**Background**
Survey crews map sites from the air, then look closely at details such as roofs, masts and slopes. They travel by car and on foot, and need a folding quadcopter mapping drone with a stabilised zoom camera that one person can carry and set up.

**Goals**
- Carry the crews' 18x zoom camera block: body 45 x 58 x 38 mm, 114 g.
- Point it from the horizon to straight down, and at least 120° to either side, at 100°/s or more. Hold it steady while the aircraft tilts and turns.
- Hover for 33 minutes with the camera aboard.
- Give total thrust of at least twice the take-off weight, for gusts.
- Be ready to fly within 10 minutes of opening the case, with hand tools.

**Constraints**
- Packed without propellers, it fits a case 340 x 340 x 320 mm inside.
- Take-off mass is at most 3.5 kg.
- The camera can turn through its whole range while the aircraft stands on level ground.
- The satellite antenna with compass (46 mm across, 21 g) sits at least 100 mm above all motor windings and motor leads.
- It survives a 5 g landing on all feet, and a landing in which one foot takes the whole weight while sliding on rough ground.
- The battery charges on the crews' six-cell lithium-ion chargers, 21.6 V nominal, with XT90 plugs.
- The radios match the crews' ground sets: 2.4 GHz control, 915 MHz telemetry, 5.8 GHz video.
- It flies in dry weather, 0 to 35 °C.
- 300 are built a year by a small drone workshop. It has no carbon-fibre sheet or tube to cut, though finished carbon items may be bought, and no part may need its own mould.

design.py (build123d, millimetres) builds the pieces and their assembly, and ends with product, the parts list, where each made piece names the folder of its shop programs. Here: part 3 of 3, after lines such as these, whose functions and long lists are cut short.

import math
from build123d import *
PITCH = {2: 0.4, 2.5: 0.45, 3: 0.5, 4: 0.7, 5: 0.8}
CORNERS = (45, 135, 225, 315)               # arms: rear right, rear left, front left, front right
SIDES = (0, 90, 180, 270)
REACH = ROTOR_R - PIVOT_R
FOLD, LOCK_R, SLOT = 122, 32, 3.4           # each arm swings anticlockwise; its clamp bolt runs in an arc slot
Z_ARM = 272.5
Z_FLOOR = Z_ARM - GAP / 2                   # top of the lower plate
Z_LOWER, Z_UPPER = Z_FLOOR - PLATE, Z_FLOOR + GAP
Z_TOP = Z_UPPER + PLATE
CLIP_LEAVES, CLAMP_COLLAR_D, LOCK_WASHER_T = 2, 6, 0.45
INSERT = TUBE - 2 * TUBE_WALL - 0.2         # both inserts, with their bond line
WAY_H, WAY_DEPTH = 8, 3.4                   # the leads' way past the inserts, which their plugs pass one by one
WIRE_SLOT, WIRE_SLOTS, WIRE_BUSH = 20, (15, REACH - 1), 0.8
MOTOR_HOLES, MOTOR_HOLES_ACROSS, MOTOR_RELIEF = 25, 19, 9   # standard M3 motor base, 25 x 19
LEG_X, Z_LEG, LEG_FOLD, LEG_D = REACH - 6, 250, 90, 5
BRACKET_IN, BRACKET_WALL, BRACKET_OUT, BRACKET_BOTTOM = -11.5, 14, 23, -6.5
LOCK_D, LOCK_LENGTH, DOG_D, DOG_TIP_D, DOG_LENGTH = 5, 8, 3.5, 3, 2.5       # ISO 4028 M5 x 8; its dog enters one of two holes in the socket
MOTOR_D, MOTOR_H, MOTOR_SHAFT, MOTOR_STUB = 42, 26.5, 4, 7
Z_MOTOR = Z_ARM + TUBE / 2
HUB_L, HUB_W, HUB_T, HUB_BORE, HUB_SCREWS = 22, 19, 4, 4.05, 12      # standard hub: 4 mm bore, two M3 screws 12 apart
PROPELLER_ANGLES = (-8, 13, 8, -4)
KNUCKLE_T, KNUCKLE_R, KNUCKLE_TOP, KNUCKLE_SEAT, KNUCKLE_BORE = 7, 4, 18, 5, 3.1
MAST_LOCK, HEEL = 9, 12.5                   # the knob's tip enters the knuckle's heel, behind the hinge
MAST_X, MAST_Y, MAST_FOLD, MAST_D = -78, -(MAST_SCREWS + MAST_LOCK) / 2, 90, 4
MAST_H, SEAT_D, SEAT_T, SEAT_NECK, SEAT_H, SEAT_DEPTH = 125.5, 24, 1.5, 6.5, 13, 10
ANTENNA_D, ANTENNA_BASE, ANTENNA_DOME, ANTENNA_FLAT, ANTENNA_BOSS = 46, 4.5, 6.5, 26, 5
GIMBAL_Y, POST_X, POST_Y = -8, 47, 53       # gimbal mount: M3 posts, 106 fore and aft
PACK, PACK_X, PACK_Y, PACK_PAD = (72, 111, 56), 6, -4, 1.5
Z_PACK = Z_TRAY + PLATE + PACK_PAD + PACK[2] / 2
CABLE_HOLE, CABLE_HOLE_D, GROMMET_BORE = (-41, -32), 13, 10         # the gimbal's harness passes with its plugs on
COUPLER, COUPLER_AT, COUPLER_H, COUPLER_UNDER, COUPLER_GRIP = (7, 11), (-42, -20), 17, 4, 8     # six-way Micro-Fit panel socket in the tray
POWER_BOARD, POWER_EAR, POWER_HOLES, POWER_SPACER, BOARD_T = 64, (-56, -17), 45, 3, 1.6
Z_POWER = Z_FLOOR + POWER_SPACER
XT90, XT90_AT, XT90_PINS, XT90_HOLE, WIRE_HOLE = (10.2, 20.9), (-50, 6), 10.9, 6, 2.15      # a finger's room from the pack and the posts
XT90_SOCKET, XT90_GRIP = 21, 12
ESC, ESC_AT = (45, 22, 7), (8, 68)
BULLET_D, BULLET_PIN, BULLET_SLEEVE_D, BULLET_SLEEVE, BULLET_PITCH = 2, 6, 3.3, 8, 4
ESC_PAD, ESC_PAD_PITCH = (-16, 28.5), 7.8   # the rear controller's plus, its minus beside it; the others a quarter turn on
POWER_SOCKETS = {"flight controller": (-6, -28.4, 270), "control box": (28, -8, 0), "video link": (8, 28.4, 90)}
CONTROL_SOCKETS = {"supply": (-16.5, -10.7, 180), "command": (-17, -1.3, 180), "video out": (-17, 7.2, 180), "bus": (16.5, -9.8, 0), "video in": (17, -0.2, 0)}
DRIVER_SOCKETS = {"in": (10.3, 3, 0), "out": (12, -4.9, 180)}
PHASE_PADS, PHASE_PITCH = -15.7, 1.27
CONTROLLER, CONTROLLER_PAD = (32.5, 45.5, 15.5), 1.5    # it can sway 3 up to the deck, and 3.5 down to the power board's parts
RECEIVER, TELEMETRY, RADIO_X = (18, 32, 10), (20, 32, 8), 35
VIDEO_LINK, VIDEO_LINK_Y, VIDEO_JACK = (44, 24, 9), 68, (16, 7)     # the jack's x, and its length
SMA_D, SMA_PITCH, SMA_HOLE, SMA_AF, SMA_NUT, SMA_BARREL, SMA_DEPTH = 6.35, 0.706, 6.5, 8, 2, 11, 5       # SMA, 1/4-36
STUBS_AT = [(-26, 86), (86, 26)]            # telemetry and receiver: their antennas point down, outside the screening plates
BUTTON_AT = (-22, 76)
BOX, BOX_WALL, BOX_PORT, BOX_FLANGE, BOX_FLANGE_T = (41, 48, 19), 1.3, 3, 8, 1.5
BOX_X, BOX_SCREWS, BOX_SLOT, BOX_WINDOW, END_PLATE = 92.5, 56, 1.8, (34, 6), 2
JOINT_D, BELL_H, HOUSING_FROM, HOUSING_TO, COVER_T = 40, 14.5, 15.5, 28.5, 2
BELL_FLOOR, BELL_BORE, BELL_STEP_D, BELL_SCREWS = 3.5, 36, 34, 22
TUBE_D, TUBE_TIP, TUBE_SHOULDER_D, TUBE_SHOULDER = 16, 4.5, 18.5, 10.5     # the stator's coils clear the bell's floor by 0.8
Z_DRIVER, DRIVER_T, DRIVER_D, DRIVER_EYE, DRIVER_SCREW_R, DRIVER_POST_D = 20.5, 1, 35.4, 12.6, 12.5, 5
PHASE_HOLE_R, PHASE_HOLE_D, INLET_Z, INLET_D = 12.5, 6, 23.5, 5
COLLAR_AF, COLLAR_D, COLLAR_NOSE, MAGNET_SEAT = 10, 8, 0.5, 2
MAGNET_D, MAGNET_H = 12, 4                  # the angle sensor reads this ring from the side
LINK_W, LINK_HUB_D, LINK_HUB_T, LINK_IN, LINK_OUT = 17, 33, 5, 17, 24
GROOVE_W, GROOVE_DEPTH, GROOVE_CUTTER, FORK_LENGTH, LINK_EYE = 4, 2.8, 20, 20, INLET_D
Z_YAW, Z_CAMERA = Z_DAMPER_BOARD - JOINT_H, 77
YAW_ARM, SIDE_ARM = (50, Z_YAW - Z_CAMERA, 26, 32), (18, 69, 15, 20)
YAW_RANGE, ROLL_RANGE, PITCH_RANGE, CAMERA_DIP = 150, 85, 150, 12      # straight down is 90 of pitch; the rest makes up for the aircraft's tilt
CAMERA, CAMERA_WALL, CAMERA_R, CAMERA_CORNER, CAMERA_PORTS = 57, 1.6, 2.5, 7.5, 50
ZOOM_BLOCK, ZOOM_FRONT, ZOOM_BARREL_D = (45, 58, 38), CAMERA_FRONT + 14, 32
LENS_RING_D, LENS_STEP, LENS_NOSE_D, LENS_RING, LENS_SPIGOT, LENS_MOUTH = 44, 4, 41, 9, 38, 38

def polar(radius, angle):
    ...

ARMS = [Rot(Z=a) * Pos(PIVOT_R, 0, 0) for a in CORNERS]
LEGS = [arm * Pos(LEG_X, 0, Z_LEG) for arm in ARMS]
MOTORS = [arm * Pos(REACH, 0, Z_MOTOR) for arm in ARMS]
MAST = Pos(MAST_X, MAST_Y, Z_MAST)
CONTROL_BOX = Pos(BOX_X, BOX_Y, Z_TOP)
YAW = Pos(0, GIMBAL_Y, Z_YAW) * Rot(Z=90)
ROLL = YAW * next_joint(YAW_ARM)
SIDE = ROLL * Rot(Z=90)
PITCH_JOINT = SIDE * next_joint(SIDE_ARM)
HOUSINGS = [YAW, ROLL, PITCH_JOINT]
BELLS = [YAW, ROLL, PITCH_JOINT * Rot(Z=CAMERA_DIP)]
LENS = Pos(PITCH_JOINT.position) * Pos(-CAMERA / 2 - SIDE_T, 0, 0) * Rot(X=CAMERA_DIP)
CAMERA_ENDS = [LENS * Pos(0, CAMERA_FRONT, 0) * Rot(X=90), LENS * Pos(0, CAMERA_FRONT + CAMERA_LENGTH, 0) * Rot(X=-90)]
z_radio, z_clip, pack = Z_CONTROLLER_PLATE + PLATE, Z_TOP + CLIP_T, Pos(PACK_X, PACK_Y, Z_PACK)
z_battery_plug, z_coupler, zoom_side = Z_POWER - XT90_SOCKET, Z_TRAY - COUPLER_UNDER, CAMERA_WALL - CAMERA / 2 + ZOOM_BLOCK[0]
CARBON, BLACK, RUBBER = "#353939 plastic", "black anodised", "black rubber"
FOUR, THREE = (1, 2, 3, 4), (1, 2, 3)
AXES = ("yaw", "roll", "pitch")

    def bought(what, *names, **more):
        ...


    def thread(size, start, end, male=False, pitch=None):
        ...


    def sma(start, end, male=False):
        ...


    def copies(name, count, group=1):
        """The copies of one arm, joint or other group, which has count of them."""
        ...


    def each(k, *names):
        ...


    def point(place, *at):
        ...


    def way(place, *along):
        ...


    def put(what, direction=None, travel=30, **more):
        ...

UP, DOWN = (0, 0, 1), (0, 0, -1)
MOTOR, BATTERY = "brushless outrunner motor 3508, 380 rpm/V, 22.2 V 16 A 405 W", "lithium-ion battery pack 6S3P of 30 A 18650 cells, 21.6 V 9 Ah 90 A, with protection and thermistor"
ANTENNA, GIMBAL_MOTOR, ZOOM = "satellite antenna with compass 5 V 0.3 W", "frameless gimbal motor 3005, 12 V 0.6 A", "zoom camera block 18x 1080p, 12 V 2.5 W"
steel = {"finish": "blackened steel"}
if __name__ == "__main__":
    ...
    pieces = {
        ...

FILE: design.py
        **bought("dog point set screw ISO 4028 M5x8 with nylon patch", "Leg lock screw", material="steel", threads=[thread(LOCK_D, (0, 0, 0), (0, 0, DOG_LENGTH - LOCK_LENGTH), True)], **steel),
        **bought("ISO4026 M2x4", "Stop screw", **steel),
        **bought("shoulder screw ISO 7379 4x12 M3", "Leg pivot", material="steel", threads=[thread(3, (0, 0, -12), (0, 0, -19), True)], **steel),
        **bought("ISO10511 M3", "Pivot nut", "Clip nut", "Leg nut", "Mast foot nut", "Mast pivot nut", "Control box nut", "Power board nut", **steel),
        **bought("knurled thumb screw DIN 464 M3x10 with nylon patch", "Mast knob", material="stainless steel", finish="stainless steel", threads=[thread(3, (0, 0, 0), (0, 0, -10), True)]),
        **bought("disc spring washer 8 x 3.2 x 0.5, 0.7 high when free", "Pivot washer", material="spring steel", finish="steel"),
        **bought("ISO7089 M3", "Leg washer"),
        **bought("DIN137 M3", "Mast wave washer"),
        **bought("hardened dowel pin ISO 8734 2.5 m6 x 8", "Stop pin", material="bearing steel 100Cr6", finish="steel"),
        **bought("BEARING 686", "Joint bearing outer ring", "Joint bearing inner ring"),
        **bought("nylon spacer 3.2 x 6 x 3", "Board spacer", material="PA6", finish="white plastic"),
        **bought("nylon cable bush 4 x 5 x 1", "Eye bush", material="PA6", finish="black plastic"),
        **bought("nylon cable bush 4 x 5 x 2.2", "Inlet bush", material="PA6", finish="black plastic"),
        **bought("nylon tube 3.5 x 3, 24 long", "Shaft liner", material="PA6", finish="white plastic"),
        **bought("rubber grommet 10 x 13 x 16 for a 2 mm panel", "Grommet", material="rubber", finish=RUBBER),
        **bought("flanged oval rubber cable bush for a 20 x 9 slot", "Wire bush", material="rubber", finish=RUBBER),
        **bought("silicone damping ball 12 x 14", "Controller damper", material="silicone", finish="#1f5fc8 rubber", grams=1),
        **bought("rubber damping ball 15 x 10", "Gimbal damper", material="rubber", finish=RUBBER, grams=1.3),
        **bought("hook-and-loop battery strap 20 mm", "Battery strap", material="fabric", finish="black fabric", grams=5),
        **bought(f"ring magnet N45H {MAGNET_D} x {COLLAR_D} x {MAGNET_H}, magnetised across", "Sensor magnet", material="steel", finish="nickel", grams=1.9),
        **bought("coated window glass 36 x 1.5", "Window glass", material="glass", finish="clear", grams=4),

        **bought(MOTOR, "Motor base", material="aluminium", finish="aluminium", grams=12, threads=[thread(3, (s * MOTOR_HOLES / 2, 0, 0), (s * MOTOR_HOLES / 2, 0, 4.5)) for s in (-1, 1)]),
        **bought(MOTOR, "Motor stator", material="steel", finish="dark grey paint", grams=20),
        **bought(MOTOR, "Motor windings", material="copper", finish="copper", grams=16),
        **bought(MOTOR, "Motor bearing outer ring", material="steel", finish="steel", grams=0.7),
        **bought(MOTOR, "Motor bearing inner ring", material="steel", finish="steel", grams=0.3),
        **bought(MOTOR, "Motor shaft", material="steel", finish="steel", grams=3.3),
        **bought(MOTOR, "Motor magnet ring", material="steel", finish="black paint", grams=22),
        **bought(MOTOR, "Motor bell", material="aluminium", finish="aluminium", grams=7.2, threads=[thread(3, (s * HUB_SCREWS / 2, 0, MOTOR_H), (s * HUB_SCREWS / 2, 0, MOTOR_H - 5)) for s in (-1, 1)]),
        **bought(GIMBAL_MOTOR, "Joint stator", material="copper", finish="copper", grams=15),
        **bought(GIMBAL_MOTOR, "Joint rotor", material="steel", finish="steel", grams=9),
        **bought(BATTERY, "Battery wrap", material="PVC", finish="#1560d0 plastic", grams=20),
        **bought(BATTERY, "Battery cells", material="steel", finish="#d0303a plastic", grams=860),
        **bought(BATTERY, "Battery tape", material="PET", finish="#ddd6c0 plastic", grams=2),
        **bought("XT90 male connector 90 A", "Battery socket", material="PA6", finish="yellow plastic", grams=7),
        **bought("XT90 female plug 90 A", "Battery plug", material="PA6", finish="yellow plastic", grams=7),
        **bought("Micro-Fit 3.0 panel socket, 6 ways 5 A", "Gimbal socket", material="PA6", finish="black plastic", grams=1.5),
        **bought("Micro-Fit 3.0 plug, 6 ways 5 A", "Gimbal plug", material="PA6", finish="black plastic", grams=1.2),
        **bought("bullet plug 2 mm 25 A, sleeved", "Motor plug", material="brass", finish="black plastic", grams=0.4),
        **bought("SMA bulkhead jack", "Antenna jack", material="brass", finish="gold", grams=3, threads=sma((0, 0, 0), (0, 0, -SMA_BARREL), True)),
        **bought("SMA panel nut", "Antenna jack nut", material="brass", finish="gold", threads=sma((0, 0, 0), (0, 0, SMA_NUT))),
        **{name: {"bought": f"SMA stub antenna {band}", "finish": "black plastic", "grams": grams, "threads": sma((0, 0, SMA_DEPTH), (0, 0, 0))}
           for name, band, grams in (("Telemetry antenna", "915 MHz", 5), ("Receiver antenna", "2.4 GHz", 3.5), ("Video antenna", "5.8 GHz", 3.5))},
        **bought("brushless speed controller 25.2 V 30 A", "Speed controller", finish="black plastic", grams=20),
        **bought("flight controller with gyroscopes, accelerometers and barometer 5 V 1.5 W", "Flight controller", finish="#c0281e plastic", grams=27),
        **bought("radio receiver 2.4 GHz 5 V 0.5 W", "Receiver", finish="dark grey plastic", grams=10),
        **bought("telemetry radio 915 MHz 5 V 0.5 W", "Telemetry radio", finish="dark grey plastic", grams=12),
        **bought("video transmitter 5.8 GHz 12 V 3 W", "Video link", finish="black paint", grams=20,
                 threads=sma((VIDEO_JACK[0], 0, VIDEO_LINK[2]), (VIDEO_JACK[0], 0, VIDEO_LINK[2] + VIDEO_JACK[1]), True)),
        **bought("arming push button module 5 V", "Arming button", finish="black plastic", grams=2),
        **bought(ANTENNA, "Antenna base", finish="black plastic", grams=15),
        **bought(ANTENNA, "Antenna dome", finish="white plastic", grams=6),
        **bought(ZOOM, "Zoom block", finish="black plastic", grams=110,
                 threads=[thread(2.5, (CAMERA_WALL - CAMERA / 2, y, z), (CAMERA_WALL - CAMERA / 2 + 5, y, z)) for y, z in (polar(BELL_SCREWS / 2, a) for a in CORNERS)]),
        **bought(ZOOM, "Zoom lens", material="glass", finish="#3c3830 plastic", grams=4),
        **bought("inertial sensor module 12 V 0.1 W", "Inertial sensor", finish="green plastic", grams=1.5),
    }

    def motor_fixed(k):
        return each(k, "Motor base", "Motor stator", "Motor windings") + copies("Motor bearing outer ring", 2, k)

    def motor_turning(k):
        return each(k, "Motor bell", "Motor magnet ring", "Motor shaft") + copies("Motor bearing inner ring", 2, k)

    def propeller(k):
        return f"Propeller {'CCW' if k % 2 else 'CW'}-{(k + 1) // 2}"

    def foot_of(k):
        return f"Rear foot-{k}" if k < 3 else f"Front foot-{k - 2}"

    def joint_fixed(k):
        return each(k, "Joint housing", "Joint stator", "Stop pin", "Inlet bush", "Driver board", "Joint cover") + copies("Joint bearing outer ring", 2, k) + copies("Driver board screw", 2, k)

    def joint_turning(k):
        return each(k, "Joint bell", "Joint rotor", "Joint shaft", "Shaft liner", "Bearing spacer", "Joint collar", "Sensor magnet", "Stop screw") + copies("Joint bearing inner ring", 2, k)

    # Propeller screws, clamp bolts, leg lock screws and the mast's knob are worked at each outing: a nylon patch, which needs no cure, locks them.
    bodies, joints, stops, joins, order = {"frame": ["Lower plate-1"]}, [], [], [], []

    for k, arm, knee, motor in zip(FOUR, ARMS, LEGS, MOTORS):
        bodies[f"arm {k}"] = each(k, "Arm tube", "Root insert", "Tip insert", "Wire bush", "Slide pad", "Leg bracket", "Leg pivot", "Leg washer", "Leg nut") + [f"Slide pad-{k + 4}"] + copies("Motor screw", 2, k) + motor_fixed(k)
        bodies[f"clamp bolt {k}"] = each(k, "Clamp bolt", "Clamp washer", "Clamp collar")
        bodies[f"rotor {k}"] = motor_turning(k) + [propeller(k), f"Propeller clamp-{k}"] + copies("Propeller screw", 2, k)
        bodies[f"leg {k}"] = each(k, "Leg socket", "Leg") + [foot_of(k)]
        bodies[f"lock screw {k}"] = each(k, "Leg lock screw")
        # An arm's tip crosses the next arm's open place, so that one gives way first, and both propellers are turned clear.
        # To pack it, the propellers come off, the arms fold and are clamped, and the legs fold: they clear battery and gimbal with the arms anywhere from 80 degrees to their stops.
        following = k % 4 + 1
        clear = {f"arm clamp {k}": 720, f"arm clamp {following}": 720, f"arm fold {following}": 50,
                 **{f"rotor {n}": (CORNERS[n - 1] - PROPELLER_ANGLES[n - 1] + to_arm) % 180 for n, to_arm in ((k, 90), (following, 66))}}
        joints += [
            {"name": f"arm clamp {k}", "type": "screw", "on": f"arm {k}", "moves": f"clamp bolt {k}", "at": point(arm, LOCK_R, 0, z_clip), "axis": UP, "pitch": PITCH[3], "range": [0, 52 * 360], "comes_out": True},
            {"name": f"arm fold {k}", "type": "hinge", "on": "frame", "moves": f"arm {k}", "at": point(arm, 0, 0, Z_ARM), "axis": UP, "range": [0, FOLD],
             "holds_by": [f"Clamp collar-{k}", "Upper plate-1"], "after": clear},
            {"name": f"rotor {k}", "type": "hinge", "on": f"arm {k}", "moves": f"rotor {k}", "at": point(motor, 0, 0, MOTOR_H / 2), "axis": UP},
            {"name": f"leg lock {k}", "type": "screw", "on": f"arm {k}", "moves": f"lock screw {k}", "at": point(knee, BRACKET_WALL, 0, 0), "axis": way(knee, 1, 0, 0), "pitch": PITCH[LOCK_D], "range": [0, 12 * 360], "comes_out": True},
            {"name": f"leg fold {k}", "type": "hinge", "on": f"arm {k}", "moves": f"leg {k}", "at": point(knee, 0, 0, 0), "axis": way(knee, 0, 1, 0), "range": [0, LEG_FOLD],
             "holds_by": each(k, "Leg lock screw", "Leg socket"), "after": {**clear, f"arm fold {k}": 80, f"leg lock {k}": 4 * 360}, "lifted": True}]
        stops += [{"joint": f"arm fold {k}", "at": at, "between": [f"Clamp bolt-{k}", "Upper plate-1"]} for at in (0, FOLD)]
        stops += [{"joint": f"leg fold {k}", "at": at, "between": each(k, "Leg socket", "Leg bracket")} for at in (0, LEG_FOLD)]
        joins += [each(k, "Root insert", "Arm tube") + ["glue"], each(k, "Leg", "Leg socket") + ["glue"], [foot_of(k), f"Leg-{k}", "press"],
                  [f"Speed controller-{k}", "Lower plate-1", "glue"], [f"Controller damper-{k}", "Lower plate-1", "snap"], [f"Controller damper-{k}", "Controller plate-1", "snap"]]
        joins += [[part, f"Arm tube-{k}", "glue"] for part in each(k, "Tip insert", "Wire bush", "Slide pad") + [f"Slide pad-{k + 4}"]]
        joins += [[plug, f"Speed controller-{k}", "press"] for plug in copies("Motor plug", 3, k)]
        joins += [[ball, plate, "snap"] for ball in copies("Gimbal damper", 3, k) for plate in (f"Damper disc-{k}", "Damper board-1")]
        out, inward, left, right = way(arm, 1, 0, 0), way(arm, -1, 0, 0), way(arm, 0, 1, 0), way(arm, 0, -1, 0)
        order += [
            {"group": f"leg {k}", "steps": [put(f"Leg socket-{k}"), put(f"Leg-{k}", DOWN), put(foot_of(k), DOWN)]},
            {"group": f"arm {k}", "steps": [
                put(f"Arm tube-{k}"), put(f"Root insert-{k}", inward, 60), put(f"Tip insert-{k}", out, 60), put(f"Wire bush-{k}", left), put(f"Slide pad-{k}", DOWN), put(f"Slide pad-{k + 4}", UP),
                put(motor_fixed(k) + motor_turning(k), UP),
                put(f"Leg bracket-{k}", DOWN), put(copies("Motor screw", 2, k), DOWN, 50), put(f"@leg {k}", DOWN), put(f"Leg pivot-{k}", right),
                put(f"Leg washer-{k}", left), put(f"Leg nut-{k}", left), put(f"Leg lock screw-{k}", out)]}]

    bodies["mast"] = each(1, "Mast knuckle", "Mast rod", "Antenna seat", "Antenna base", "Antenna dome")
    bodies["mast knob"] = ["Mast knob-1"]
    bodies["yaw link"] = joint_turning(1) + ["Yaw arm-1", "Yaw arm cover-1", "Eye bush-1"] + copies("Hub screw", 4, 1) + copies("Lug screw", 2, 1) + joint_fixed(2) + copies("Cover screw", 4, 1)
    bodies["roll link"] = joint_turning(2) + ["Side arm-1", "Side arm cover-1", "Eye bush-2"] + copies("Hub screw", 4, 2) + copies("Lug screw", 2, 2) + joint_fixed(3) + copies("Cover screw", 4, 2)
    bodies["camera"] = (joint_turning(3) + each(1, "Camera side", "Camera shell", "Zoom block", "Zoom lens", "Inertial sensor", "Camera front", "Camera back", "Lens ring", "Window glass")
                        + copies("Pitch screw", 4) + copies("Camera side screw", 4) + copies("Zoom block screw", 4) + copies("Camera screw", 8))
    joints += [
        {"name": "mast lock", "type": "screw", "on": "frame", "moves": "mast knob", "at": point(MAST, -KNUCKLE_T / 2, MAST_LOCK, 0), "axis": [-1, 0, 0], "pitch": PITCH[3], "range": [0, 22 * 360], "comes_out": True},
        {"name": "mast fold", "type": "hinge", "on": "frame", "moves": "mast", "at": point(MAST, 0, 0, 0), "axis": [1, 0, 0], "range": [0, MAST_FOLD],
         "holds_by": each(1, "Mast knob", "Mast knuckle"), "after": {"mast lock": 7 * 360}},
        {"name": "yaw", "type": "hinge", "on": "frame", "moves": "yaw link", "at": point(YAW, 0, 0, BELL_H), "axis": UP, "range": [-YAW_RANGE, YAW_RANGE]},
        {"name": "roll", "type": "hinge", "on": "yaw link", "moves": "roll link", "at": point(ROLL, 0, 0, BELL_H), "axis": [0, 1, 0], "range": [-ROLL_RANGE, ROLL_RANGE]},
        {"name": "pitch", "type": "hinge", "on": "roll link", "moves": "camera", "at": point(PITCH_JOINT, 0, 0, BELL_H), "axis": [1, 0, 0], "range": [-PITCH_RANGE - CAMERA_DIP, PITCH_RANGE - CAMERA_DIP]}]
    stops += [{"joint": "mast fold", "at": at, "between": each(1, "Mast knuckle", "Mast foot")} for at in (0, MAST_FOLD)]
    joins += [each(1, a, b) + ["glue"] for a, b in (
        ("Mast rod", "Mast knuckle"), ("Mast rod", "Antenna seat"), ("Antenna base", "Antenna seat"), ("Controller pad", "Controller plate"), ("Flight controller", "Controller pad"),
        ("Receiver", "Controller plate"), ("Telemetry radio", "Controller plate"), ("Video link", "Lower plate"), ("Arming button", "Upper plate"), ("Battery pad", "Battery tray"),
        ("Battery tape", "Battery cells"), ("Inertial sensor", "Zoom block"), ("Zoom lens", "Zoom block"), ("Lens ring", "Camera front"), ("Window glass", "Lens ring"),
        ("Yaw arm cover", "Yaw arm"), ("Side arm cover", "Side arm"))]
    joins += [["Eye bush-1", "Yaw arm-1", "glue"], ["Eye bush-2", "Side arm-1", "glue"], each(1, "Battery socket", "Power board") + ["solder"],
              ["Grommet-1", "Lower plate-1", "snap"], ["Gimbal socket-1", "Battery tray-1", "snap"]]
    # The plugs are held by their sprung contacts and pull out by hand; the strap closes by hook and loop
    joins += [each(1, "Battery plug", "Battery socket") + ["press"], each(1, "Gimbal plug", "Gimbal socket") + ["press"],
              each(1, "Battery strap", "Battery wrap") + ["tie"], each(1, "Battery strap", "Battery tray") + ["tie"]]

    for k, name, at in zip(THREE, AXES, HOUSINGS):
        top, face = way(at, 0, 0, 1), way(at, 0, 0, -1)
        outer, inner = copies("Joint bearing outer ring", 2, k), copies("Joint bearing inner ring", 2, k)
        joins += [each(k, "Joint stator", "Joint housing") + ["glue"], each(k, "Joint rotor", "Joint bell") + ["glue"], each(k, "Sensor magnet", "Joint collar") + ["glue"],
                  each(k, "Inlet bush", "Joint housing") + ["glue"], each(k, "Shaft liner", "Joint shaft") + ["glue"],
                  each(k, "Joint shaft", "Joint bell") + ["press"], each(k, "Stop pin", "Joint housing") + ["press"]] + [[ring, f"Joint housing-{k}", "press"] for ring in outer]
        order += [
            {"group": f"{name} bell", "steps": [put(f"Joint bell-{k}"), put(f"Joint shaft-{k}", face), put(f"Shaft liner-{k}", face), put(f"Joint rotor-{k}", top), put(f"Stop screw-{k}", way(BELLS[k - 1], -1, 0, 0))]},
            # The shaft slides into the lower bearing and centres the spacer; the upper bearing is then pressed home on both its rings.
            {"group": f"{name} joint", "steps": [
                put(f"Joint housing-{k}"), put(f"Inlet bush-{k}", way(at, 1, 0, 0)), put([outer[0], inner[0]], face), put(f"Stop pin-{k}", face), put(f"Joint stator-{k}", face),
                put(f"@{name} bell", face), put(f"Bearing spacer-{k}", top), put([outer[1], inner[1]], top), put(f"Joint collar-{k}", top), put(f"Sensor magnet-{k}", top),
                put(f"Driver board-{k}", top), put(copies("Driver board screw", 2, k), top)]}]

    ahead, behind = way(LENS, 0, -1, 0), way(LENS, 0, 1, 0)
    order += [
        {"group": "camera front", "steps": [put("Camera front-1"), put("Lens ring-1", ahead), put("Window glass-1", ahead)]},
        {"group": "zoom block", "steps": [put(["Zoom block-1", "Zoom lens-1"]), put("Inertial sensor-1", (1, 0, 0))]},
        {"group": "yaw arm", "steps": [put("Yaw arm-1"), put("Eye bush-1", UP)]},
        {"group": "side arm", "steps": [put("Side arm-1"), put("Eye bush-2", (0, 1, 0))]},
        # The gimbal is wired link by link on the bench, and its joints are covered last.
        {"group": "gimbal", "steps": [
            put("@yaw joint"), put("@yaw arm", DOWN), put(copies("Hub screw", 4, 1), DOWN), put("Yaw arm cover-1", way(YAW, -1, 0, -1)),
            put("@roll joint", (0, -1, 0), 50), put(copies("Lug screw", 2, 1), (0, 1, 0)),
            put("@side arm", (0, -1, 0)), put(copies("Hub screw", 4, 2), (0, -1, 0)), put("Side arm cover-1", way(SIDE, -1, 0, -1)),
            put("@pitch joint", (-1, 0, 0), 50), put(copies("Lug screw", 2, 2), (1, 0, 0)), put("Camera side-1", (-1, 0, 0), 60), put(copies("Pitch screw", 4), (-1, 0, 0)),
            put("Camera shell-1", (-1, 0, 0), 60), put(copies("Camera side screw", 4), (1, 0, 0)), put("@zoom block", ahead, 100),
            put(copies("Zoom block screw", 4), (-1, 0, 0)), put("@camera front", ahead), put(copies("Camera screw", 4, 1), ahead),
            put("Camera back-1", path=[[0.5 * v for v in behind], [-70, 0, 0]]), put(copies("Camera screw", 4, 2), behind, 8),
            put("Joint cover-3", (1, 0, 0)), put(copies("Cover screw", 4, 2), (1, 0, 0)), put("Joint cover-2", (0, 1, 0)), put(copies("Cover screw", 4, 1), (0, 1, 0)),
            put("Joint cover-1", UP), put("Damper board-1", UP), put(copies("Yaw screw", 4), UP), put(copies("Gimbal damper", 12), DOWN), put(copies("Damper disc", 4), DOWN)]},
        {"group": "mast", "steps": [
            put("Mast foot-1"), put("Mast knuckle-1", UP), put("Mast wave washer-1", (1, 0, 0)), put("Mast pivot-1", (1, 0, 0)), put("Mast pivot nut-1", (-1, 0, 0)),
            put("Mast knob-1", (-1, 0, 0)), put("Mast rod-1", UP)]},
        {"group": "control box", "steps": [
            put("Control box shell-1"), put("Control board-1", (1, 0, 0), 50), put("Control box end-1", (1, 0, 0)), put(copies("Control box end screw", 4, 1), (1, 0, 0)),
            put("Control box end-2", (-1, 0, 0)), put(copies("Control box end screw", 4, 2), (-1, 0, 0))]},
        {"group": "upper plate", "steps": [
            put("Upper plate-1"), put(copies("Arm clip", 4, 1), UP), put(copies("Arm clip", 4, 2), UP), put(copies("Clip screw", 8), UP), put(copies("Clip nut", 8), DOWN),
            put("Deck frame-1", UP), put(copies("Deck post", 4), UP), put(copies("Deck post screw", 4), DOWN), put("Arming button-1", UP),
            put("@mast", UP), put("Mast foot screw-2", UP), put("Mast foot nut-1", DOWN), put("@control box", UP), put("Control box screw-2", UP), put("Control box nut-1", DOWN)]},
        {"group": "power board", "steps": [put("Power board-1"), put("Battery socket-1", DOWN)]},
        {"group": "controller", "steps": [
            put("Controller plate-1"), put("Controller pad-1", UP), put("Flight controller-1", UP), put(["Receiver-1", "Telemetry radio-1"], UP)]},
        put("Lower plate-1"), put("Grommet-1", UP), put(copies("Board spacer", 6), UP), put("@power board", UP), put(copies("Power board screw", 6), DOWN), put(copies("Power board nut", 6), UP),
        put(copies("Antenna jack", 2), UP), put(copies("Antenna jack nut", 2), DOWN),
        put(copies("Plate spacer", 4), UP), put(copies("Lower plate screw", 4), DOWN), put(copies("Battery post", 4), DOWN), put(copies("Battery post screw", 4), UP),
        put(copies("Speed controller", 4), UP), put(copies("Controller damper", 4), UP), put("@controller", UP), put("Video link-1", DOWN),
        put(copies("Pivot sleeve", 4), UP), *[put(f"@arm {k}", UP, 300) for k in FOUR], *[put(copies("Motor plug", 3, k), way(Rot(Z=a), 1, 0, 0), 8) for k, a in zip(FOUR, SIDES)],
        put("@upper plate", UP, 50), put(copies("Upper plate screw", 2) + ["Mast foot screw-1", "Control box screw-1"], UP),
        put(copies("Pivot washer", 4), UP), put(copies("Pivot screw", 4), UP), put(copies("Pivot nut", 4), DOWN),
        put(copies("Clamp collar", 4), UP), put(copies("Clamp washer", 4), UP), put(copies("Clamp bolt", 4), UP, 40),
        put("Deck-1", UP), put(copies("Deck screw", 4), UP), put("Antenna seat-1", UP), put(["Antenna base-1", "Antenna dome-1"], UP),
        put(each(1, "Telemetry antenna", "Receiver antenna", "Video antenna"), DOWN, 10),
        {"group": "tray", "steps": [put("Battery tray-1"), put("Gimbal socket-1", UP), put("Battery pad-1", UP), put(copies("Battery guide", 3), UP), put(copies("Battery guide screw", 3), DOWN)]},
        put("@tray", DOWN), put(copies("Gimbal post", 4), DOWN), put("@gimbal", DOWN, 40), put(copies("Damper disc screw", 4), DOWN), put("Gimbal plug-1", DOWN, 10),
        put(each(1, "Battery wrap", "Battery cells", "Battery tape"), (0, -1, 0), 200), put("Battery strap-1", in_place="wound"), put("Battery plug-1", DOWN, 14),
        put([propeller(k) for k in FOUR], UP), put(copies("Propeller clamp", 4), UP), put(copies("Propeller screw", 8), UP)]

    def cable(d, finish, *stretches):
        """A cable along the corners of its way, each rounded to 3.6 diameters or to a fourth number. A stretch is a body, a place, and corners in that place."""
        corners = [(body, (place * Pos(*at[:3])).position, at[3] if len(at) > 3 else 3.6 * d) for body, place, *points in stretches for at in points]
        ways = [(b[1] - a[1]).normalized() for a, b in zip(corners, corners[1:])]
        through = [(corners[0][0], corners[0][1], ways[0])]
        for (body, at, radius), into, out in zip(corners[1:], ways, ways[1:]):
            half = math.radians(into.get_angle(out)) / 2
            middle = [(body, at + (out - into).normalized() * radius * (1 / math.cos(half) - 1), (into + out).normalized())] if half > 0.4 else []
            through += [(body, at - into * radius * math.tan(half), into), *middle, (body, at + out * radius * math.tan(half), out)]
        through.append((corners[-1][0], corners[-1][1], ways[-1]))
        kept = [b for a, b in zip([None] + through, through) if a is None or (b[1] - a[1]).dot(a[2]) > 0.3 or b is through[-1]]
        return {"d": d, "finish": finish, "through": [[body, [round(v, 2) for v in at], [round(v, 3) for v in along]] for body, at, along in kept]}

    def lead(d, finish, *corners, place=Pos()):
        return cable(d, finish, ("frame", place, *corners))

    def mouth(sockets, name, z, place=Pos()):
        """Where the lead leaves a socket's plug."""
        x, y, angle = sockets[name]
        return tuple((place * Pos(x, y, z) * Pos(*polar(2.6, angle))).position)

    def down_arm(body, place, sizes, y):
        """Out of a joint's shaft, along the arm's groove under its cover, and out through the fork."""
        face, drop, inner, _ = sizes
        x, z, tip = face + LINK_IN + IN_GROOVE, IN_GROOVE - LINK_HUB_T, JOINT_D / 2 - drop
        return body, place, (0, y, z, BUS_BEND), (x, y, z, inner + IN_GROOVE), (x, y, tip + FORK_LENGTH - 3), (face + INLET_Z, y, tip + 8)

    RED, ORANGE = "#d0242a rubber", "#e8641c rubber"
    BUS_D, BUS_BEND, BUS_Y, COAX_Y, IN_GROOVE = 1.5, 4.7, -0.55, 0.8, 0.9       # bus and coaxial wire lie side by side through the gimbal
    z_wire, z_plug, z_esc, z_bay = Z_POWER + BOARD_T + 1.5, Z_POWER + BOARD_T + 2.2, Z_FLOOR + ESC[2] / 2, Z_TOP + 11
    esc_in, esc_out, esc_side = ESC_AT[0] - ESC[0] / 2, ESC_AT[0] + ESC[0] / 2 + BULLET_SLEEVE, ESC_AT[1] - ESC[1] / 2
    fc_x, fc_y, z_link, link_y = CONTROLLER[0] / 2, CONTROLLER[1] / 2, Z_LOWER - 4, VIDEO_LINK_Y - VIDEO_LINK[1] / 2
    power = {name: mouth(POWER_SOCKETS, name, z_plug) for name in POWER_SOCKETS}
    box = {name: mouth(CONTROL_SOCKETS, name, 2 * BOX_PORT + BOARD_T + 2.2, CONTROL_BOX) for name in CONTROL_SOCKETS}
    z_box, z_inlet, z_over, z_jack = box["bus"][2], Z_YAW + INLET_Z, HOUSING_TO - 1, Z_FLOOR + 8.5

    # Rails: the pack gives 21.6 V (18 to 25.2) and 90 A, through the XT90 plug (90 A, the only isolator), 10 AWG leads and the power board's shunts.
    #   The craft takes 17 A in hover, 65 A at full thrust and 82 A with every drive at its peak; the pack's 40 milliohm leave 18.3 V then, and its protection opens at 120 A.
    #   21.6 V: four 30 A speed controllers on 16 AWG pairs; each drives one rotor's motor (16 A at full thrust, 20 A peak) through three 25 A bullet plugs and 18 AWG leads inside its arm.
    #   5 V 2 A, power board: flight controller; from there receiver, telemetry radio, antenna with compass, arming button, and the speed controllers' signal leads.
    #   12 V 3 A, power board: video link (0.25 A) and control box (0.45 A at work, 2.1 A with all three gimbal motors at their peak; 3 A fuse, 3 A Pico-Lock plugs, 24 AWG).
    #   From the box a four-core bus runs to the 5 A socket in the tray, where the gimbal unplugs, and on through the hollow shafts (28 AWG pair, 2.5 A Pico-EZmate plugs)
    #   to the three driver boards (three-phase bridge, motor leads and angle sensor on each), the inertial sensor and the zoom block. The video returns by a coaxial wire on the same way.
    #   Inside the gimbal the bus is drawn through the shafts with bare contacts, and its plugs' housings go on before the covers.
    #   Receiver and telemetry radio reach their antennas by coaxial leads; the video link carries its own.
    # Stop: the arming button and the radio's motor cut take the signal from all four speed controllers. There are no brakes or fans.
    cables = []
    for k, side, arm in zip(FOUR, SIDES, ARMS):
        turned, way_y = Rot(Z=side), INSERT / 2 - WAY_DEPTH / 2
        for s in (-1, 0, 1):
            y, z, (wx, wy) = ESC_AT[1] + BULLET_PITCH * s, Z_ARM + 2.4 * s, polar(18.7, 60 + 8 * s)
            cables.append(cable(2.3, RUBBER, ("frame", turned, (esc_out, y, z_esc), (esc_out + 8, y, z_esc)),
                                (f"arm {k}", arm, (2, 14, z), (WIRE_SLOTS[0] + 4, way_y, z), (WIRE_SLOTS[1] - 6, way_y, z), (REACH + wx, wy, z, 8.2), (REACH + wx, wy, Z_MOTOR + 3.6))))
        for finish, x, loop, y in ((RED, ESC_PAD[0], 17, ESC_AT[1] + 7), (RUBBER, ESC_PAD[0] + ESC_PAD_PITCH, 13, ESC_AT[1] + 2)):
            cables.append(lead(3, finish, (x, ESC_PAD[1], z_wire), (x, ESC_PAD[1] + 9, z_wire), (esc_in - loop, 53, z_wire), (esc_in - loop, y, z_esc), (esc_in, y, z_esc), place=turned))
        cables.append(lead(1.5, ORANGE, (-6, esc_side, z_esc + 2.2), (-6, esc_side - 6, z_esc + 2.2), (-6, esc_side - 6, z_bay), (-6, fc_x if side % 180 else fc_y, z_bay), place=turned))
    for finish, s, z in ((RED, -1, Z_PACK - 18), (RUBBER, 1, Z_PACK - 12)):
        pin, rear = (XT90_AT[0], XT90_AT[1] + s * XT90_PINS / 2), PACK_Y + PACK[1] / 2 - 0.45
        cables.append(lead(5, finish, (*pin, z_battery_plug - XT90_GRIP), (*pin, z, 16), (-39, 38, z), (-39, 72, z + 4), (2, 72, z + 10), (2, rear, z + 10)))
    for s, size in ((-1, TELEMETRY), (1, RECEIVER)):
        cables.append(lead(1.5, RED, (s * RADIO_X, -size[1] / 2, z_radio + 6), (s * RADIO_X, -36, z_radio + 8), (s * 12, -36, z_bay), (s * 12, -fc_y, z_bay)))
    (x, y, _), (tx, ty), (rx, ry) = power["flight controller"], *STUBS_AT
    cables += [
        lead(2.2, RED, (x, y, z_plug), (x, y - 11, z_plug), (x, y - 11, z_bay - 4), (x, -fc_y, z_bay - 4)),
        lead(2.2, RED, power["control box"], (54, power["control box"][1], z_plug), (54, power["control box"][1], z_bay - 3), (55, box["supply"][1], z_box), box["supply"]),
        lead(1.5, RED, power["video link"], (power["video link"][0], 37, z_plug), (power["video link"][0], 52, z_link), (power["video link"][0], link_y, z_link)),
        lead(1.5, ORANGE, (fc_x, 12, z_bay + 1), (40, 12, z_bay + 1), (56, box["command"][1], z_box), box["command"]),
        lead(1.5, RUBBER, box["video out"], (32, box["video out"][1], z_box), (16, 42, z_box), (16, 42, Z_FLOOR + 2.5), (16, 52, z_link), (16, link_y, z_link)),
        lead(1.2, RUBBER, (BUTTON_AT[0] + 7, BUTTON_AT[1], Z_TOP + 2), (-9, BUTTON_AT[1], Z_TOP + 2.5), (-9, 67, Z_TOP + 5.5), (-9, fc_y, Z_TOP + 5.5)),
        lead(1.2, RUBBER, (-RADIO_X, TELEMETRY[1] / 2, z_radio + 4), (-RADIO_X, 25, z_radio + 4), (-18, 42, z_radio + 4), (-18, 52, z_jack + 3), (-18, 66, z_jack + 3), (tx, ty - 9, z_jack), (tx, ty - 3, z_jack)),
        lead(1.2, RUBBER, (RADIO_X + RECEIVER[0] / 2, 12, z_radio + 4), (52, 12, z_radio + 4), (53, 17, z_jack + 3), (70, ry, z_jack + 2), (rx - 3, ry, z_jack)),
        cable(2.5, RUBBER, ("mast", MAST, (0, 1 - ANTENNA_D / 2, MAST_H), (0, 1 - ANTENNA_D / 2, MAST_H - 8), (0, -3.4, MAST_H - 45), (0, -3.4, 36)),
              ("frame", Pos(), (MAST_X + 4, MAST_Y - 9, z_bay), (-fc_x, -19, z_bay))),
        cable(1.1, RUBBER, ("camera", LENS, *[(x, ZOOM_FRONT + y, 0) for x, y in ((zoom_side + 1.5, 53), (zoom_side + 1.5, 63), (8, 63), (8, ZOOM_BLOCK[1]))]))]

    # From the control box's outer end, back through the bay, and down beside the battery to the tray's socket; then from the gimbal's plug round to the yaw housing.
    cx, cy = COUPLER_AT
    for name, d, s in (("bus", 2.4, 1), ("video in", 1, -1)):
        (x, y, _), (hx, hy) = box[name], (CABLE_HOLE[0] + 2 * s, CABLE_HOLE[1] + 1.5 * s)
        slack = [(-69, hy, Z_LOWER - 14, 9), (-64, hy, Z_PACK + 2, 12)] if s < 0 else []
        cables.append(lead(d, RUBBER, box[name], (x + 14 - 2 * s, y, z_box), (x + 12 - 2 * s, -9 + 1.5 * s, Z_TOP + 6), (62, -9 + 1.5 * s, Z_TOP + 6), (44, hy, z_radio + 4), (hx, hy, z_radio + 4),
                           (hx, hy, Z_LOWER - 7), *slack, (cx, cy + 2 * s, Z_PACK - 8), (cx, cy + 2 * s, z_coupler + COUPLER_H)))

    def from_plug(s):
        return "frame", Pos(), (cx + s, cy, z_coupler - COUPLER_GRIP), (cx + s, cy, z_inlet), (-20 + s, GIMBAL_Y + 32 - s, z_inlet), (0.7 * s, GIMBAL_Y + 32 - s, z_inlet)

    links = ["frame", "yaw link", "roll link", "camera"]
    arriving = [from_plug(-1), down_arm(links[1], YAW, YAW_ARM, BUS_Y), down_arm(links[2], SIDE, SIDE_ARM, BUS_Y), (links[3], LENS, (zoom_side + 2.4, 0, BUS_Y), (zoom_side + 1.5, ZOOM_FRONT + 39, BUS_Y))]
    video = [from_plug(1)]
    onward = [down_arm(links[1], YAW, YAW_ARM, COAX_Y), down_arm(links[2], SIDE, SIDE_ARM, COAX_Y), (links[3], LENS, (zoom_side, 0, COAX_Y))]
    leaving = []
    for body, at, way_in, way_on in zip(links, HOUSINGS, arriving, onward):
        plug_in, plug_out = (mouth(DRIVER_SOCKETS, name, Z_DRIVER + DRIVER_T + 1.4) for name in ("in", "out"))
        cables.append(cable(BUS_D, RED if leaving else RUBBER, *leaving, way_in, (body, at, (17.5, 0.6, INLET_Z), plug_in)))
        leaving = [(body, at, plug_out, (6.6, -3.6, z_over, BUS_BEND), (0, BUS_Y, z_over, BUS_BEND))]
        video += [(body, at, (17.5, -0.7, INLET_Z), (12, -0.9, z_over), (0, COAX_Y, z_over)), way_on]
        cables += [cable(0.6, RED, (body, at, (-PHASE_HOLE_R, y, TUBE_SHOULDER + 1.1), (-PHASE_HOLE_R, y, HOUSING_FROM), (PHASE_PADS, y, Z_DRIVER))) for y in (-PHASE_PITCH, 0, PHASE_PITCH)]
    cables += [cable(BUS_D, RED, *leaving, arriving[-1]), cable(1, RUBBER, *video)]

    def spinning(turns, **more):
        return {**{f"rotor {k}": 360 * turns * (1 if k % 2 else -1) for k in FOUR}, **more}

    product = {
        "name": "Folding carbon quadcopter mapping drone with zoom gimbal",
        "yearly": 300,
        "pieces": pieces, "bodies": bodies, "joins": joins, "joints": joints, "stops": stops,
        "bends": [[f"Arm clip-{k + 4 * leaf}", f"Clamp collar-{k}"] for k in FOUR for leaf in range(CLIP_LEAVES)],
        # A rotor's peak takes 20 A for a moment, and its speed is the unloaded one. A gimbal motor takes 0.25 A from the bus at its rating, 0.6 A at its peak.
        "drives": [{"joint": f"rotor {k}", "by": each(k, "Motor stator", "Motor magnet ring"), "rated": 0.22, "peak": 0.5, "speed": 8400 * 6} for k in FOUR]
        + [{"joint": name, "by": each(k, "Joint stator", "Joint rotor"), "rated": 0.04, "peak": 0.06, "speed": 120} for k, name in zip(THREE, AXES)],
        "tools": [{"on": "Lens ring-1", "at": point(CAMERA_ENDS[0], 0, 0, END_PLATE + LENS_RING), "payload_kg": 0}],
        "balances": True,
        "cables": cables,
        "order": order,
        "show": [{"move": spinning(2, pitch=-CAMERA_DIP), "seconds": 1, "steady": True},
                 {"move": spinning(7, yaw=-80, pitch=30), "seconds": 1.5, "steady": True},
                 {"move": spinning(13, yaw=80, roll=20), "seconds": 1.8, "steady": True},
                 {"move": spinning(18, yaw=0, roll=-20, pitch=90 - CAMERA_DIP), "seconds": 1.4, "steady": True},
                 {"move": spinning(21, roll=0, pitch=0), "seconds": 1, "steady": True}],
        "spec": {"grams": 2710, "volts": 21.6, "watts": 325, "run_hours": 0.55, "loads": [{"on": f"Motor base-{k}", "newtons": 18.3, "way": UP} for k in FOUR]},
    }
